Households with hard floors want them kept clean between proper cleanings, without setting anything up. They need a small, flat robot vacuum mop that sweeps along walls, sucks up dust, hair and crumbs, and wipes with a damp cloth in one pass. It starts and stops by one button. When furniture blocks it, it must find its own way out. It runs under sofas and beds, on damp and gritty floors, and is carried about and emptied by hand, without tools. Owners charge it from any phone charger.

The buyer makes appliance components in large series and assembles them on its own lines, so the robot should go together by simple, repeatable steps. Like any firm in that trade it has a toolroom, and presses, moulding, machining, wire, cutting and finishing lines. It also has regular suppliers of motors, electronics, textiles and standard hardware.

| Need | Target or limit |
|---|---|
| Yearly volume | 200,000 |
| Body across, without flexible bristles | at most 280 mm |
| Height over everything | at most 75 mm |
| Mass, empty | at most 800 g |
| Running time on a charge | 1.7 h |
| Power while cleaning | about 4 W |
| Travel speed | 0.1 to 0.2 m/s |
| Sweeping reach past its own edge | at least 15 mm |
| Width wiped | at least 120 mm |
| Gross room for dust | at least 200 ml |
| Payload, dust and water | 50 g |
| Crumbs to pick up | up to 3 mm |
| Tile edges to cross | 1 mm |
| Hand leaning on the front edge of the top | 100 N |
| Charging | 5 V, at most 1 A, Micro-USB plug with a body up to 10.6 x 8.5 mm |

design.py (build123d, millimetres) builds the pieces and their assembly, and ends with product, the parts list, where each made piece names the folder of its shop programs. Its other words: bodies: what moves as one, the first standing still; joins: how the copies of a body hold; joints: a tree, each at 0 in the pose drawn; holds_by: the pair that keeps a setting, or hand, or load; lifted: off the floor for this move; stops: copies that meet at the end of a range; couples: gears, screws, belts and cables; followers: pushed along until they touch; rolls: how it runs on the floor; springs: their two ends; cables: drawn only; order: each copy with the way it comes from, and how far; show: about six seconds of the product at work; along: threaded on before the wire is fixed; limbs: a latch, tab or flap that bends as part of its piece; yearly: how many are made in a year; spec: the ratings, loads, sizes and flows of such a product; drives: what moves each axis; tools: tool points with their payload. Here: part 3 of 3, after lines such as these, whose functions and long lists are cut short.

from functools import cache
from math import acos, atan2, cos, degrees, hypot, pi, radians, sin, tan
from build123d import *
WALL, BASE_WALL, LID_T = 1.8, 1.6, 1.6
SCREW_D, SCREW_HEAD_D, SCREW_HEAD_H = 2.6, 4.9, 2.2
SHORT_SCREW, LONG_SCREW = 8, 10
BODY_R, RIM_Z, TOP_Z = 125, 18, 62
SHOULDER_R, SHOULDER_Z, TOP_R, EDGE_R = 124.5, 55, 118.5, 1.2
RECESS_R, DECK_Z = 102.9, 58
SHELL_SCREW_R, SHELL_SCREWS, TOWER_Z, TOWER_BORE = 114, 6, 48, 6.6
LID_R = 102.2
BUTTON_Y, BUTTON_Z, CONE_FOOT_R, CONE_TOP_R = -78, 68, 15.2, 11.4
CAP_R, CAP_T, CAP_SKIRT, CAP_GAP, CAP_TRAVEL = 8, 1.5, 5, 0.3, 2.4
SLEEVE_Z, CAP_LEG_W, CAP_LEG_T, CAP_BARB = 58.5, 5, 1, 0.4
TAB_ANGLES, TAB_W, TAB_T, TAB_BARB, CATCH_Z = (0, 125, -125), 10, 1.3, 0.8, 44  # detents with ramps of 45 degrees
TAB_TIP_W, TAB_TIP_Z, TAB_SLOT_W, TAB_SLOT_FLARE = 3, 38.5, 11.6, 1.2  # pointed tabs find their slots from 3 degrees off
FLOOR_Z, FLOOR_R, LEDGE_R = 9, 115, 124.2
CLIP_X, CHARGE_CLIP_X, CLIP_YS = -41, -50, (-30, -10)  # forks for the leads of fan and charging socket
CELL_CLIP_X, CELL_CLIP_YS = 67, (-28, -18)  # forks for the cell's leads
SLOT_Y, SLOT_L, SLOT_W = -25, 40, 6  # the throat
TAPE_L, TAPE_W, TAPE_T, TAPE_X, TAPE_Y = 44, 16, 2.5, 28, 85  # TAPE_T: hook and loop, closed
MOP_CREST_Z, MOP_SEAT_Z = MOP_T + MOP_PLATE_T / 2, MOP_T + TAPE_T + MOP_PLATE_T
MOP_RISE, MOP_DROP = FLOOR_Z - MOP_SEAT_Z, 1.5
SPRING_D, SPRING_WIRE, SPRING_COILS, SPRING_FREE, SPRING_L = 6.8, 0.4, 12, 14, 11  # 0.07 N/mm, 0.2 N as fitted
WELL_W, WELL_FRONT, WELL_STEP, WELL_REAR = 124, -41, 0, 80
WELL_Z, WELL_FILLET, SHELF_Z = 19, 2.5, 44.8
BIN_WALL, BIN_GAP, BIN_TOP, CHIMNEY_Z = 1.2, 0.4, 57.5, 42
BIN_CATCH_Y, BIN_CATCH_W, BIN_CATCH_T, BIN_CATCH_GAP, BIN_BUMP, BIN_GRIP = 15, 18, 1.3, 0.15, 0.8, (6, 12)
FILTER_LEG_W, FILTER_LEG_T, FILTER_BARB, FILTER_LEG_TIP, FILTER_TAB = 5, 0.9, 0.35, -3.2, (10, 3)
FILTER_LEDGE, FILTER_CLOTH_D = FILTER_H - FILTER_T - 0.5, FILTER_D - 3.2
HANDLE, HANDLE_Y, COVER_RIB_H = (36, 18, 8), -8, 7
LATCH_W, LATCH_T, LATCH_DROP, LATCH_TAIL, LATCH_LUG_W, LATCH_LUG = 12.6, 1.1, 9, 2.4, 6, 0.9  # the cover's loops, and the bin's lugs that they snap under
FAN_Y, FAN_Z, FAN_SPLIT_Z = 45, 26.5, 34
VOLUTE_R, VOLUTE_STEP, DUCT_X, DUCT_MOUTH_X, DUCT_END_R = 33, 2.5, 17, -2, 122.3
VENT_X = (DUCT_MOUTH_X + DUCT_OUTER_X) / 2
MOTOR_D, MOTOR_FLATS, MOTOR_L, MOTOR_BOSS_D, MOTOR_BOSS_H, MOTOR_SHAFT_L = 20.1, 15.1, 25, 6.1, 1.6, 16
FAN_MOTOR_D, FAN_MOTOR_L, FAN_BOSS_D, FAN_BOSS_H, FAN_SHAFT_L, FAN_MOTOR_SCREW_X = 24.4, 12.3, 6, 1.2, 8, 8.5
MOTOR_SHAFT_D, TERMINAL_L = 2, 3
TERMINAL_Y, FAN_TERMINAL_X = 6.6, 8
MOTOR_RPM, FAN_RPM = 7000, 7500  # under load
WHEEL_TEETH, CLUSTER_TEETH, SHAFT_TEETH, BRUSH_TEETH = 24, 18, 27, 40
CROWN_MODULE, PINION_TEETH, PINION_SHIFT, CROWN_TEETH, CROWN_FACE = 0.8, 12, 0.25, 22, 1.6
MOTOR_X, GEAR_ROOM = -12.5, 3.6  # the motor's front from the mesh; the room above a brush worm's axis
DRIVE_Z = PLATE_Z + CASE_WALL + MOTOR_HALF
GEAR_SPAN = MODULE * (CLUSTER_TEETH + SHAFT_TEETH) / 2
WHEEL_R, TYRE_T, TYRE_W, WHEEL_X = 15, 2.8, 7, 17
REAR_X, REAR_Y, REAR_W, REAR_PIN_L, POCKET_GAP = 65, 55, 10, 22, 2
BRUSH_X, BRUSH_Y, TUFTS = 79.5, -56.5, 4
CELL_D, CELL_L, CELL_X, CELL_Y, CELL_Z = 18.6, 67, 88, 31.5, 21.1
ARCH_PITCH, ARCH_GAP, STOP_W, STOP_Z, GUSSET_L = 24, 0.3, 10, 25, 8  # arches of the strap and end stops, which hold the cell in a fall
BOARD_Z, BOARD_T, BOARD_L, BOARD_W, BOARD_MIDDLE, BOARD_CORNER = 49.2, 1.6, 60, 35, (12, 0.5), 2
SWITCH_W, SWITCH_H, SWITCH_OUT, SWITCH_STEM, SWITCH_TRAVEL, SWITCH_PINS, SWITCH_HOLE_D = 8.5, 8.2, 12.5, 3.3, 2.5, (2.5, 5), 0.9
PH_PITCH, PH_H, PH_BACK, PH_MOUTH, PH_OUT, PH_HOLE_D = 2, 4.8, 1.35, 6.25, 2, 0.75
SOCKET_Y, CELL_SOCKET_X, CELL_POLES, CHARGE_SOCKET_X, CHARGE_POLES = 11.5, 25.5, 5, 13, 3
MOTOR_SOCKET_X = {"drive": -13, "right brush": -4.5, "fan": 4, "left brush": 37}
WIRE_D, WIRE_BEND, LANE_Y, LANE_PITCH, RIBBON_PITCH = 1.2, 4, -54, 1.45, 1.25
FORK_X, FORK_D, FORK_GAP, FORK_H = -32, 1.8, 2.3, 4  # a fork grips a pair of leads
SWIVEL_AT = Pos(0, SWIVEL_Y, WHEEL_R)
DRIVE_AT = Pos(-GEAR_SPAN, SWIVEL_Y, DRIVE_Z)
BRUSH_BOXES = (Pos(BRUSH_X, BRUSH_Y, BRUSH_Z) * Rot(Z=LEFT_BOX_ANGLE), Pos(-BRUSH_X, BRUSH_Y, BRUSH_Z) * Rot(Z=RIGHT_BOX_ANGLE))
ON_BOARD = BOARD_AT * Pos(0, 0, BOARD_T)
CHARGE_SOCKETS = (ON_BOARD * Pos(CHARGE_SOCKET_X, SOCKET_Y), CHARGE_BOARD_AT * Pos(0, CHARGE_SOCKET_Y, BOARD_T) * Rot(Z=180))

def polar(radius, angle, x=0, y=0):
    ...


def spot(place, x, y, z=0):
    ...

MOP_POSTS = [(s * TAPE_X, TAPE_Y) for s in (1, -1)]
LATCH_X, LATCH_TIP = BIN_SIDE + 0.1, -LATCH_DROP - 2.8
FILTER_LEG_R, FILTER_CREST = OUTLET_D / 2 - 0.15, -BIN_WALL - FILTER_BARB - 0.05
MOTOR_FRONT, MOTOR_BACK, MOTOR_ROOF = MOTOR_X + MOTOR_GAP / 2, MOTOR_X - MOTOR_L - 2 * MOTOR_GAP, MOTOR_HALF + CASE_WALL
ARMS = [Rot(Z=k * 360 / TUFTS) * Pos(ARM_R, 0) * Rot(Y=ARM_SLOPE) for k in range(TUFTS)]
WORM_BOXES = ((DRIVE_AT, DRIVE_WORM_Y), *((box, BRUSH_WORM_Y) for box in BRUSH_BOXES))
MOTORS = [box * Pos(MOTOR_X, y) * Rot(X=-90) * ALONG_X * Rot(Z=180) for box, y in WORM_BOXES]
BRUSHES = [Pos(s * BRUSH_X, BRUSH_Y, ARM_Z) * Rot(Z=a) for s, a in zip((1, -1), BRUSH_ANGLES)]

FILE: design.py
# ---------------------------------------------------------------- leads


def lead(colour, *corners):
    """A 26 AWG wire through the corners, each rounded to the bend radius."""
    points = [Vector(c) for c in corners]
    ways = [(b - a).normalized() for a, b in zip(points, points[1:])]
    through = [(points[0], ways[0])]
    for corner, before, after in zip(points[1:], ways, ways[1:]):
        back = WIRE_BEND * tan(radians(before.get_angle(after)) / 2)
        through += [(corner - before * back, before), (corner + after * back, after)]
    through.append((points[-1], ways[-1]))
    return {"d": WIRE_D, "finish": colour + " plastic", "through": [["frame", [round(v, 2) for v in p], [round(v, 3) for v in way]] for p, way in through]}


LEAD_Z = BOARD_Z + BOARD_T + PH_H / 2
PLUG_Y = BUTTON_Y + SOCKET_Y + PH_MOUTH + PH_OUT


def from_plug(x, lane, run_to):
    """Out of the plug, and along a lane behind the board."""
    y = LANE_Y + lane * LANE_PITCH
    return (x, PLUG_Y, LEAD_Z), (x, y, LEAD_Z), (run_to, y, LEAD_Z)


def onto_terminal(motor, side):
    """Along the gearbox's roof through its fork, and round the motor's back onto the terminal."""
    (box, y), tip = WORM_BOXES[motor], MOTOR_X - MOTOR_L - TERMINAL_L
    lane, terminal, roof, turn = y + side * WIRE_D / 2, y + side * TERMINAL_Y, MOTOR_ROOF + WIRE_D, tip - 5.5
    return [spot(box, *p) for p in ((FORK_X + 11, lane, roof), (turn, lane, roof), (turn, terminal, 0), (tip + 0.3, terminal, 0))]


def fan_lead(k, colour):
    y, x, z = LANE_Y + (4 + k) * LANE_PITCH, CLIP_X + (0.5 - k) * WIRE_D, FAN_Z - FAN_MOTOR_L - 1.6
    side = 2 * k - 1
    return lead(colour, *from_plug(MOTOR_SOCKET_X["fan"] + side, 4 + k, x), (x, y, z), (x, WELL_STEP - 4, z), (-side * FAN_TERMINAL_X, FAN_Y - 22, z), (-side * FAN_TERMINAL_X, FAN_Y - 1, z))


RIBBON_Y = -51.5

def cell_lead(k, colour):
    """Down from the plug, and as an upright ribbon through two forks to the cell's front end; k counts from the middle wire."""
    step, end = k * RIBBON_PITCH, CELL_Y - CELL_L / 2
    x, z, tab = CELL_SOCKET_X + k * PH_PITCH, CELL_Z + step, CELL_X - STOP_W / 2 - 2
    return lead(colour, (x, PLUG_Y, LEAD_Z), (x, RIBBON_Y, LEAD_Z), (CELL_SOCKET_X + step, RIBBON_Y, z), (CELL_CLIP_X, RIBBON_Y, z), (CELL_CLIP_X, end - 6, z), (tab, end - 6, z), (tab, end, z))


def charge_lead(k, colour):
    """Behind the drive, under the bin's well through two forks, and over the ribs to the charge board."""
    step, (plug, y, z) = k * RIBBON_PITCH, spot(CHARGE_SOCKETS[1], -k * PH_PITCH, PH_MOUTH + PH_OUT, PH_H / 2)
    start, x, high, low, cross = CHARGE_SOCKET_X + k * PH_PITCH, CHARGE_CLIP_X + step, DRIVE_Z + 1 - step, FLOOR_Z + BASE_WALL + 2, y - 5.5 - step
    return lead(colour, (start, PLUG_Y, LEAD_Z), (start, RIBBON_Y, LEAD_Z), (start, RIBBON_Y, high), (x, RIBBON_Y, high), (x, RIBBON_Y, low), (x, WELL_STEP + 6, low),
                (x, WELL_STEP + 22, z), (x, cross, z), (plug, cross, z), (plug, y, z))


LEADS = [
    lead("black", *from_plug(MOTOR_SOCKET_X["drive"] - 1, 0, -21), *onto_terminal(0, -1)),
    lead("red", *from_plug(MOTOR_SOCKET_X["drive"] + 1, 1, -22), *onto_terminal(0, 1)),
    lead("red", *from_plug(MOTOR_SOCKET_X["left brush"] + 1, 0, 92.6), *onto_terminal(1, 1)),
    lead("black", *from_plug(MOTOR_SOCKET_X["left brush"] - 1, 1, 91.4), *onto_terminal(1, -1)),
    lead("black", *from_plug(MOTOR_SOCKET_X["right brush"] - 1, 2, -70.5), *onto_terminal(2, -1)),
    lead("red", *from_plug(MOTOR_SOCKET_X["right brush"] + 1, 3, -70), *onto_terminal(2, 1)),
    fan_lead(0, "black"), fan_lead(1, "red"),
    *[cell_lead(k - 2, colour) for k, colour in enumerate(("red", "black", "white", "black", "red"))],
    *[charge_lead(k - 1, colour) for k, colour in enumerate(("yellow", "black", "red"))],
]

# ---------------------------------------------------------------- product


def made(name, material, finish, **more):
    return {name: {"folder": name.lower().replace(" ", "_"), "material": material, "finish": finish, **more}}


def bought(name, sold_as, material, finish, grams, **more):
    return {name: {"bought": sold_as, "material": material, "finish": finish, "grams": grams, **more}}


def copies(name, *numbers):
    return [f"{name}-{n}" for n in numbers]


def put(names, way=(0, 0, 1), travel=70):
    return {"put": [names] if isinstance(names, str) else names, "from": list(way), "travel": travel}


def hinge(name, on, moves, at, axis):
    return {"name": name, "type": "hinge", "on": on, "moves": moves, "at": list(at), "axis": list(axis)}


def lift(name, on, at, travel, **more):
    return {"name": name, "type": "slide", "on": on, "moves": name, "at": list(at), "axis": [0, 0, 1], "range": [0, travel], "comes_out": True, "holds_by": "hand", **more}


def heading(place):
    return tuple(round(v, 6) for v in place.z_axis.direction)


WHITE, BLACK, ACETAL = "white plastic", "black plastic", "acetal (POM)"
GEAR_MOTOR = "brushed DC motor 130, 3.7 V 1 W, 7000 rpm, knurled shaft 2 x 16"
FAN_MOTOR = "brushed DC motor 300, 3.7 V 2 W, 7500 rpm, knurled shaft 2 x 8"
SWITCH = "PCB latching push switch 8.5 x 8.5, self-locking"
ABOVE, BELOW = (0, 0, 1), (0, 0, -1)
SIDES = ((1, "left"), (2, "right"))
TAB_BEND, CAP_LEG_BEND, BIN_CATCH_BEND, LATCH_BEND, FILTER_LEG_BEND = 4, 3.5, 3.5, 6, 4  # degrees


def motor_steps(n):
    return {"group": f"motor {n}", "steps": [{"put": [f"Motor-{n}", f"Motor shaft-{n}"]}, put(f"Worm-{n}", heading(MOTORS[n - 1]), 20)]}


def brush_steps(n):
    tufts = [put(f"Tuft-{(n - 1) * TUFTS + k + 1}", [round(v, 6) for v in (BRUSHES[n - 1] * arm).x_axis.direction], 15) for k, arm in enumerate(ARMS)]
    return {"group": f"brush {n}", "steps": [{"put": [f"Brush hub-{n}"]}, *tufts]}


def running(seconds, swivel):
    turn = 6 * MOTOR_RPM * seconds
    return {"drive rotor": -turn, "left brush rotor": -turn, "right brush rotor": turn, "fan": 6 * FAN_RPM * seconds, "swivel": swivel}


product = {
    "name": "Slim round sweeping, suction and mopping robot",
    "yearly": 200000,
    "pieces": {
        **made("Shell", "ABS", WHITE), **made("Lid", "ABS", WHITE), **made("Button cap", "ABS", "chrome"),
        **made("Band", "PET", "#15130f plastic", flexible=True), **made("Base", "ABS", BLACK),
        **made("Suction mouth", "ABS", BLACK), **made("Scraper lip", "TPE", "grey rubber"), **made("Mop cloth", "felt", "light grey felt"),
        **made("Mop plate", "ABS", BLACK), **made("Mop spring", "stainless steel 304", "steel"),
        **made("Rear wheel", "PP", "dark grey plastic"), **made("Cell strap", "ABS", BLACK), **made("Cell pad", "foam", "black foam"),
        **made("Bin", "ABS", "light grey plastic"), **made("Bin cover", "ABS", "light grey plastic"), **made("Filter frame", "ABS", "dark grey plastic"),
        **made("Filter cloth", "felt", "white felt"), **made("Slot seal", "foam", "black foam"), **made("Fan seal", "foam", "black foam"),
        **made("Fan housing", "ABS", BLACK), **made("Fan cover", "ABS", BLACK), **made("Impeller", "PP", "#dfe3e6 plastic"), **made("Impeller shroud", "PP", "#dfe3e6 plastic"),
        **made("Drive case", "ABS", BLACK), **made("Drive cover", "PA6", BLACK), **made("Brush case", "PA6", BLACK), **made("Brush cover", "PA6", BLACK),
        **made("Worm", "PA6", "#efe8d5 plastic"), **made("Cluster gear", ACETAL, WHITE), **made("Shaft gear", "PA6", "#efe8d5 plastic"), **made("Brush gear", ACETAL, WHITE),
        **made("Drive pinion", "PA6", "#efe8d5 plastic"), **made("Crown gear", ACETAL, WHITE),
        **made("Drive shaft", "cold-heading steel C10C", "nickel"), **made("Axle", "cold-heading steel C10C", "nickel"),
        **made("Wheel pin", "cold-heading steel C10C", "nickel"),
        **made("Carrier", "PA6", BLACK), **made("Carrier cover", "PA6", BLACK), **made("Drive wheel", "ABS", WHITE), **made("Tyre", "TPE", "dark grey rubber"),
        **made("Brush hub", "ABS", BLACK), **made("Board", "FR4", "green"), **made("Charge board", "FR4", "green"),
        **bought("Motor", GEAR_MOTOR, "steel", "zinc steel", 16.6), **bought("Motor shaft", GEAR_MOTOR, "steel", "steel", 0.45),
        **bought("Fan motor", FAN_MOTOR, "steel", "zinc steel", 21.6,
                 threads=[{"male": False, "d": 2, "pitch": 0.4, "from": [s * FAN_MOTOR_SCREW_X, 0, 0], "to": [s * FAN_MOTOR_SCREW_X, 0, -3]} for s in (-1, 1)]),
        **bought("Fan motor shaft", FAN_MOTOR, "steel", "steel", 0.24),
        **bought("Cell", "lithium-ion cell 18650, 3.7 V 2000 mAh, sleeved, with 2.6 A PTC strap, doubled leads and 10k NTC thermistor", "steel", "#1769d6 plastic", 44),
        **bought("Switch", SWITCH, "pa66", "grey plastic", 0.97), **bought("Switch stem", SWITCH, "pom", WHITE, 0.13),
        **bought("Motor socket", "JST PH header S2B-PH-K, 2 A", "pa66", WHITE, 0.15), **bought("Motor plug", "JST PH plug PHR-2, 2 A", "pa66", WHITE, 0.1),
        **bought("Cell socket", "JST PH header S5B-PH-K, 2 A a contact", "pa66", WHITE, 0.35), **bought("Cell plug", "JST PH plug PHR-5, 2 A a contact", "pa66", WHITE, 0.25),
        **bought("Charge socket", "JST PH header S3B-PH-K, 2 A", "pa66", WHITE, 0.2), **bought("Charge plug", "JST PH plug PHR-3, 2 A", "pa66", WHITE, 0.15),
        **bought("Tuft", "nylon bristle tuft 3.4 x 40, fused root", "PA6", BLACK, 0.3, flexible=True),
        **bought("Mop tape", "hook-and-loop fastener 16 x 44, 2.5 thick when closed, self-adhesive hook and sew-on loop", "PA6", "black fabric", 0.4),
        **bought("Thrust washer", "shim ring 6 x 12 x 0.5, steel, DIN 988", "steel", "steel", 0.33),
        **bought("Mop screw", "tapping screw 2.6 x 8 with washer head 7.5", "steel", "zinc steel", 0.65,
                 threads=[{"male": True, "d": SCREW_D, "pitch": -1.17, "from": [0, 0, 0], "to": [0, 0, -SHORT_SCREW]}]),
        # The motor screws have a thread-locking patch
        "Gear pin": {"bought": "ISO2338 2x14"}, "Motor screw": {"bought": "ISO7045 M2x4"},
        **{f"{place} screw": {"bought": "TAPPING 2.6x8"} for place in ("Shell", "Mouth", "Carrier", "Cover", "Drive", "Board", "Strap", "Hub")},
        **{f"{place} screw": {"bought": "TAPPING 2.6x10"} for place in ("Brush", "Fan")},
    },
    "bodies": {
        "frame": ["Base-1"],
        "carrier": ["Carrier-1", "Carrier cover-1", *copies("Carrier screw", 1, 2)],
        "axle": ["Axle-1", "Crown gear-1", *copies("Drive wheel", 1, 2), *copies("Tyre", 1, 2)],
        "drive shaft": ["Drive shaft-1", "Drive pinion-1", "Shaft gear-1"],
        "cluster gear": ["Cluster gear-1"],
        "drive rotor": ["Motor shaft-1", "Worm-1"],
        **{f"{side} brush": [f"Brush gear-{n}", f"Brush hub-{n}", f"Hub screw-{n}", *copies("Tuft", *range((n - 1) * TUFTS + 1, n * TUFTS + 1))] for n, side in SIDES},
        **{f"{side} brush rotor": [f"Motor shaft-{n + 1}", f"Worm-{n + 1}"] for n, side in SIDES},
        **{f"{side} rear wheel": [f"Rear wheel-{n}", f"Wheel pin-{n}"] for n, side in SIDES},
        "impeller": ["Fan motor shaft-1", "Impeller-1", "Impeller shroud-1"],
        "lid": ["Lid-1"], "button": ["Button cap-1"], "switch stem": ["Switch stem-1"],
        "bin": ["Bin-1"], "bin cover": ["Bin cover-1"], "filter": ["Filter frame-1", "Filter cloth-1"],
        "mop": ["Mop plate-1", "Mop cloth-1", *copies("Mop tape", 1, 2), *copies("Mop screw", 1, 2)],
    },
    "joins": [
        ["Band-1", "Shell-1", "glue"], ["Slot seal-1", "Shell-1", "glue"], ["Fan seal-1", "Fan cover-1", "glue"], ["Filter cloth-1", "Filter frame-1", "glue"],
        ["Cell pad-1", "Cell strap-1", "glue"],
        # Each tape is a hook half stuck to the plate and a loop half sewn to the cloth, which peel apart for washing
        *[[f"Mop tape-{n}", other, how] for n in (1, 2) for other, how in (("Mop plate-1", "glue"), ("Mop cloth-1", "sew"))],
        ["Impeller-1", "Fan motor shaft-1", "press"], ["Impeller shroud-1", "Impeller-1", "weld"],
        *[[f"Worm-{n}", f"Motor shaft-{n}", "press"] for n in (1, 2, 3)],
        ["Gear pin-1", "Drive case-1", "press"], ["Shaft gear-1", "Drive shaft-1", "press"], ["Drive pinion-1", "Drive shaft-1", "press"], ["Crown gear-1", "Axle-1", "press"],
        # The tyres are stretched over their rims.
        *[[f"{a}-{n}", b if b == "Axle-1" else f"{b}-{n}", "press"] for n in (1, 2)
          for a, b in (("Drive wheel", "Axle-1"), ("Tyre", "Drive wheel"), ("Wheel pin", "Rear wheel"))],
        *[[f"Tuft-{k + 1}", f"Brush hub-{k // TUFTS + 1}", "glue"] for k in range(2 * TUFTS)],
        *[[part, "Board-1", "solder"] for part in ("Switch-1", "Cell socket-1", "Charge socket-1", *copies("Motor socket", 1, 2, 3, 4))],
        ["Charge socket-2", "Charge board-1", "solder"], *[[f"Charge plug-{n}", f"Charge socket-{n}", "press"] for n in (1, 2)],
        *[[f"Motor plug-{n}", f"Motor socket-{n}", "press"] for n in (1, 2, 3, 4)], ["Cell plug-1", "Cell socket-1", "press"],
    ],
    "joints": [
        hinge("swivel", "frame", "carrier", spot(SWIVEL_AT, 0, 0), ABOVE),
        hinge("drive axle", "carrier", "axle", spot(SWIVEL_AT, 0, 0), (1, 0, 0)),
        hinge("drive shaft", "frame", "drive shaft", spot(DRIVE_AT, GEAR_SPAN, 0), ABOVE),
        hinge("cluster gear", "frame", "cluster gear", spot(DRIVE_AT, 0, 0), ABOVE),
        hinge("drive rotor", "frame", "drive rotor", spot(MOTORS[0], 0, 0), heading(MOTORS[0])),
        *[hinge(f"{side} brush", "frame", f"{side} brush", spot(BRUSH_BOXES[n - 1], 0, 0), ABOVE) for n, side in SIDES],
        *[hinge(f"{side} brush rotor", "frame", f"{side} brush rotor", spot(MOTORS[n], 0, 0), heading(MOTORS[n])) for n, side in SIDES],
        *[hinge(f"{side} rear wheel", "frame", f"{side} rear wheel", ((3 - 2 * n) * REAR_X, REAR_Y, WHEEL_R), (1, 0, 0)) for n, side in SIDES],
        hinge("fan", "frame", "impeller", (0, FAN_Y, FAN_Z), ABOVE),
        # The switch's own spring lifts the cap, and its latch holds it 1.5 down while the robot runs
        {"name": "button", "type": "slide", "on": "lid", "moves": "button", "at": [0, BUTTON_Y, BUTTON_Z], "axis": BELOW, "range": [0, CAP_TRAVEL], "holds_by": "hand"},
        {"name": "switch stem", "type": "slide", "on": "frame", "moves": "switch stem", "at": spot(ON_BOARD, 0, 0, SWITCH_OUT), "axis": BELOW, "range": [0, SWITCH_TRAVEL]},
        # Seated, the lid is held by its three tabs (about 18 N) and the bin by its two catches (about 15 N against the seals' 6).
        # All let go to a pull, and the hand then carries lid and bin
        lift("lid", "frame", (0, 0, TOP_Z), 110, after={f"tab {k + 1}": TAB_BEND for k in range(len(TAB_ANGLES))}),
        lift("bin", "frame", (0, 0, SHELF_Z), 45, after={"lid": 110, "bin catch 1": BIN_CATCH_BEND, "bin catch 2": BIN_CATCH_BEND}),
        # The cover's loops have square shoulders and let go only when a finger spreads them; the filter's legs let go to a pull of about 8 N.
        lift("bin cover", "bin", (0, 0, BIN_TOP), 40, after={"lid": 110, "latch 1": LATCH_BEND, "latch 2": LATCH_BEND}),
        lift("filter", "bin", (0, FAN_Y, SHELF_Z), 20, after={"lid": 110, "bin cover": 40, "filter leg 1": FILTER_LEG_BEND, "filter leg 2": FILTER_LEG_BEND}),
        # Its springs and its weight press the cloth on the floor with 0.5 N; it hangs on its screws when the robot is lifted.
        {"name": "mop", "type": "slide", "on": "frame", "moves": "mop", "at": [0, TAPE_Y, MOP_SEAT_Z], "axis": ABOVE, "range": [-MOP_DROP, MOP_RISE], "holds_by": "load", "lifted": True},
    ],
    "limbs": [
        *[{"name": f"tab {k + 1}", "of": "Lid-1", "box": [[x - TAB_W, y - TAB_W, TAB_TIP_Z - 0.5], [x + TAB_W, y + TAB_W, DECK_Z - 0.1]], "at": [x, y, DECK_Z],
           "axis": [*polar(1, a), 0], "range": [0, TAB_BEND]} for k, a in enumerate(TAB_ANGLES) for x, y in [polar(LID_R - TAB_T / 2, a - 90)]],
        *[{"name": f"cap leg {k + 1}", "of": "Button cap-1", "box": [[-CAP_LEG_W / 2 - 0.3, s * CAP_R - 2, SLEEVE_Z - BUTTON_Z - 2], [CAP_LEG_W / 2 + 0.3, s * CAP_R + 2, -CAP_T - 0.1]],
           "at": [0, BUTTON_Y + s * (CAP_R - CAP_LEG_T / 2), BUTTON_Z - CAP_T], "axis": [-s, 0, 0], "range": [0, CAP_LEG_BEND]} for k, s in enumerate((-1, 1))],
        *[{"name": f"bin catch {k + 1}", "of": "Shell-1", "box": [[x - 2, BIN_CATCH_Y - BIN_CATCH_W / 2 - 0.3, SHELF_Z + 0.1], [x + 2, BIN_CATCH_Y + BIN_CATCH_W / 2 + 0.3, TOP_Z]],
           "at": [x, BIN_CATCH_Y, SHELF_Z], "axis": [0, s, 0], "range": [0, BIN_CATCH_BEND]} for k, s in enumerate((-1, 1)) for x in [s * (WELL_W / 2 + 1)]],
        *[{"name": f"latch {k + 1}", "of": "Bin cover-1", "box": [[x - 2.5, HANDLE_Y - LATCH_W / 2 - 0.3, LATCH_TIP - 0.5], [x + 2.5, HANDLE_Y + LATCH_W / 2 + 0.3, -0.1]],
           "at": [s * (LATCH_X + LATCH_T / 2), HANDLE_Y, BIN_TOP], "axis": [0, -s, 0], "range": [0, LATCH_BEND]} for k, s in enumerate((-1, 1)) for x in [s * (LATCH_X + 2)]],
        *[{"name": f"filter leg {k + 1}", "of": "Filter frame-1", "box": [[-FILTER_LEG_W / 2 - 0.3, y - 1.5, FILTER_LEG_TIP - 0.5], [FILTER_LEG_W / 2 + 0.3, y + 1.5, FILTER_LEDGE - 1.3]],
           "at": [0, FAN_Y + y, SHELF_Z + BIN_WALL + FILTER_LEDGE - 1.2], "axis": [-s, 0, 0], "range": [0, FILTER_LEG_BEND]}
          for k, s in enumerate((-1, 1)) for y in [s * (FILTER_LEG_R - FILTER_LEG_T / 2)]],
    ],
    "stops": [{"joint": "button", "at": CAP_TRAVEL, "between": ["Button cap-1", "Switch-1"]}, {"joint": "button", "at": 0, "between": ["cap leg 1", "Lid-1"]},
              {"joint": "mop", "at": MOP_RISE, "between": ["Mop plate-1", "Base-1"]}, {"joint": "mop", "at": -MOP_DROP, "between": ["Mop screw-1", "Base-1"]}],
    "springs": [{"copy": f"Mop spring-{k + 1}", "from": ["mop", [*p, MOP_SEAT_Z]], "to": ["frame", [*p, MOP_SEAT_Z + SPRING_L]]} for k, p in enumerate(MOP_POSTS)],
    "followers": [{"joint": "switch stem", "between": ["Switch stem-1", "Button cap-1"], "toward": -1}],
    "couples": [
        {"follows": "cluster gear", "drive": "drive rotor", "ratio": 1 / WHEEL_TEETH, "between": ["Cluster gear-1", "Worm-1"]},
        {"follows": "drive shaft", "drive": "cluster gear", "ratio": -CLUSTER_TEETH / SHAFT_TEETH, "between": ["Shaft gear-1", "Cluster gear-1"]},
        {"follows": "drive axle", "drive": "drive shaft", "ratio": PINION_TEETH / CROWN_TEETH, "between": ["Crown gear-1", "Drive pinion-1"]},
        *[{"follows": f"{side} brush", "drive": f"{side} brush rotor", "ratio": 1 / BRUSH_TEETH, "between": [f"Brush gear-{n}", f"Worm-{n + 1}"]} for n, side in SIDES],
    ],
    "rolls": {"along": [0, -1, 0], "wheels": [["drive axle", "Tyre-1", "Tyre-2"], ["left rear wheel", "Rear wheel-1"], ["right rear wheel", "Rear wheel-2"]], "driven_by": "drive axle"},
    # The drive is geared 24 x 27/18 x 22/12 = 66, and each brush 40. All gears, journals and shafts are greased.
    # The 130 motor gives 1 mN m at 0.33 A, and at standstill 3.7 mN m (3 behind its fuse); a worm stage passes 45 %, each other stage 90 %.
    # That is 24 mN m at 106 rpm (1.6 N at 0.17 m/s, 4.8 N at standstill) on the drive axle, and 18 mN m at 175 rpm on each brush.
    # The swivel has no motor of its own. The tyres (80 Shore A) carry 2.9 N. Both are fast on one axle, so they keep their course and the body
    #   trails into line, against a drag of up to 0.8 N at a friction of 0.4 and 1.2 N at 0.6; cloth, bristles and rear wheels take 0.5 N.
    # When the body is blocked a tyre slips, and the pinion walks the carrier round with 9 N mm for each N of pull; journal and washer take a third of that.
    "drives": [
        {"joint": "drive rotor", "by": ["Motor-1", "Motor shaft-1"], "rated": 0.001, "peak": 0.0037, "speed": 6 * MOTOR_RPM},
        *[{"joint": f"{side} brush rotor", "by": [f"Motor-{n + 1}", f"Motor shaft-{n + 1}"], "rated": 0.001, "peak": 0.0037, "speed": 6 * MOTOR_RPM} for n, side in SIDES],
        {"joint": "fan", "by": ["Fan motor-1", "Fan motor shaft-1"], "rated": 0.0015, "peak": 0.005, "speed": 6 * FAN_RPM},
    ],
    "tools": [{"on": "Bin-1", "at": [0, SLOT_Y, CHIMNEY_Z], "payload_kg": 0.05}],
    # Rails: 5 V, 0.6 A from the Micro-USB socket on the charge board, by a red and a black lead to J1 and the charger U1; the yellow one works the charge lamp.
    #   3.7 V, 1.1 A running and 3.4 A for an instant at the start, from the cell and its PTC strap by two red and two black leads (4 A) and a white
    #   one (thermistor) to socket BT1, through the protection U2 with Q1, Q2, Q4, Q5 (5 A) and the resettable fuse F1 (2 A hold).
    # Motors, each on a red and black pair of 26 AWG (2 A) and all switched by Q3 and Q6: drive J3, 0.25 A; right brush J4 and left
    #   brush J6, 0.2 A each, wired to turn opposite ways; fan J5, 0.46 A (0.55 A on a full cell). Jammed, the first three take 0.9 A and trip F2, F3 or F4
    #   (0.35 A hold, 0.75 A trip); the fan takes 1.35 A and trips F5 (0.65 A hold, 1.3 A trip).
    # The button works the latching switch SW1, which starts and stops all four. The charger stops them while the USB lead is in, and they then
    #   stay off until SW1 is closed anew. There is no brake or encoder.
    "cables": LEADS,
    "order": [
        {"put": ["Base-1"]},
        put(copies("Rear wheel", 1, 2), BELOW, 35),
        *[{"put": [f"Wheel pin-{n}"], "path": [[(2 * n - 3) * (REAR_PIN_L + 2), 0, 0], [0, 0, 50]]} for n in (1, 2)],
        put("Scraper lip-1", BELOW, 20), put("Suction mouth-1", BELOW, 20), put(copies("Mouth screw", 1, 2, 3), BELOW, 20),
        {"group": "mop plate", "steps": [{"put": ["Mop plate-1"]}, put(copies("Mop spring", 1, 2), ABOVE, 20)]}, put("@mop plate", BELOW, 25), put(copies("Mop screw", 1, 2)),
        {"group": "charge board", "steps": [{"put": ["Charge board-1"]}, put("Charge socket-2", ABOVE, 15), put("Charge plug-2", (0, -1, 0), 10)]},
        put("@charge board"), put(copies("Board screw", 3, 4)),
        {"group": "impeller", "steps": [{"put": ["Impeller-1"]}, put("Impeller shroud-1", ABOVE, 10)]},
        {"group": "fan", "steps": [{"put": ["Fan housing-1"]}, put(["Fan motor-1", "Fan motor shaft-1"], BELOW, 20), put(copies("Motor screw", 1, 2), ABOVE, 20), put("@impeller", ABOVE, 20)]},
        put("@fan"), put("Fan cover-1"), put(copies("Fan screw", 1, 2, 3, 4)), put("Fan seal-1"),
        *[{"group": f"wheel {n}", "steps": [{"put": [f"Drive wheel-{n}"]}, put(f"Tyre-{n}", (1, 0, 0), 15)]} for n in (1, 2)],
        {"group": "axle", "steps": [{"put": ["Axle-1"]}, put("Crown gear-1", (-1, 0, 0), 30), put("@wheel 1", (1, 0, 0), 15), put("@wheel 2", (-1, 0, 0), 15)]},
        {"group": "shaft", "steps": [{"put": ["Drive shaft-1"]}, put("Drive pinion-1", BELOW, 10)]},
        {"group": "carrier", "steps": [{"put": ["Carrier-1"]}, put("@shaft", BELOW, 40), put("Thrust washer-1", ABOVE, 25)]},
        *[motor_steps(n) for n in (1, 2, 3)],
        # The shaft gear is pressed on while the carrier is still open: an anvil backs the shaft's foot, and the punch bottoms on its head, which sets the end play.
        {"group": "drive", "steps": [{"put": ["Drive case-1"]}, put("Gear pin-1", ABOVE, 20), put("Cluster gear-1", ABOVE, 20), put("@carrier", BELOW, 25), put("Shaft gear-1", ABOVE, 20),
                                     put("@axle", BELOW, 35), put("Carrier cover-1", BELOW, 30), put(copies("Carrier screw", 1, 2), BELOW, 25),
                                     put("@motor 1", ABOVE, 25), put("Drive cover-1", ABOVE, 20), put(copies("Cover screw", 1, 2), ABOVE, 20)]},
        put("@drive"), put(copies("Drive screw", 1, 2, 3)),
        put(copies("Brush case", 1, 2)), put(copies("Brush gear", 1, 2)), put("@motor 2"), put("@motor 3"), put(copies("Brush cover", 1, 2)), put(copies("Brush screw", 1, 2, 3, 4)),
        {"group": "strap", "steps": [{"put": ["Cell strap-1"]}, put("Cell pad-1", BELOW, 10)]},
        put("Cell-1"), put("@strap"), put(copies("Strap screw", 1, 2)),
        {"group": "board", "steps": [{"put": ["Board-1"]}, put(["Switch-1", "Switch stem-1"], ABOVE, 15), put([*copies("Motor socket", 1, 2, 3, 4), "Cell socket-1", "Charge socket-1"], ABOVE, 15)]},
        put("@board"), put(copies("Board screw", 1, 2)),
        *[{"put": plugs, "path": [[0, 8, 0], [0, 0, 30]]} for plugs in (copies("Motor plug", 1, 2, 3, 4), ["Charge plug-1"], ["Cell plug-1"])],
        put("Shell-1"), put(copies("Shell screw", *range(1, SHELL_SCREWS + 1)), BELOW), put("Band-1", (0, -1, 0), 90), put("Slot seal-1"),
        {"group": "filter", "steps": [{"put": ["Filter frame-1"]}, put("Filter cloth-1", ABOVE, 10)]},
        put("Bin-1"), put("@filter"), put("Bin cover-1"),
        {"group": "lid", "steps": [{"put": ["Lid-1"]}, put("Button cap-1", ABOVE, 20)]}, put("@lid"),
        *[brush_steps(n) for n in (1, 2)], put("@brush 1", BELOW, 20), put("@brush 2", BELOW, 20), put(copies("Hub screw", 1, 2), BELOW, 20),
        {"group": "mop", "steps": [{"put": ["Mop cloth-1"]}, put(copies("Mop tape", 1, 2), ABOVE, 10)]}, put("@mop", BELOW, 20),
    ],
    "show": [
        {"move": {"button": CAP_TRAVEL}, "seconds": 0.4},
        {"move": {"button": 1.5}, "seconds": 0.2},
        {"move": running(1, 0), "seconds": 2, "steady": True},
        {"move": running(1.5, 360), "seconds": 1, "steady": True},
        {"move": running(2.5, 360), "seconds": 2, "steady": True},
        {"move": {"button": CAP_TRAVEL}, "seconds": 0.2},
        {"move": {"button": 0}, "seconds": 0.3},
    ],
    "spec": {
        "size": [2 * BODY_R, 2 * BODY_R, BUTTON_Z],
        "grams": 610,
        "volts": 3.7, "watts": 4, "run_hours": 1.7,
        "loads": [{"on": "Shell-1", "newtons": 100, "way": BELOW, "at": [0, -TOP_R + 4, TOP_Z]}],  # a hand leaning on it
        # The fan draws about 1.7 l/s: 5 m/s under the nozzle and in the intake, and 7 m/s up throat and chimney; sand and crumbs fall at 3.7 to 4.6 m/s.
        "flows": [{"of": "air", "bar": 0.003, "in": [0, SLOT_Y, FLOOR_Z + 2], "out": [VENT_X, DUCT_END_R - 6, FAN_SPLIT_Z], "bore": 2.5}],
    },
}
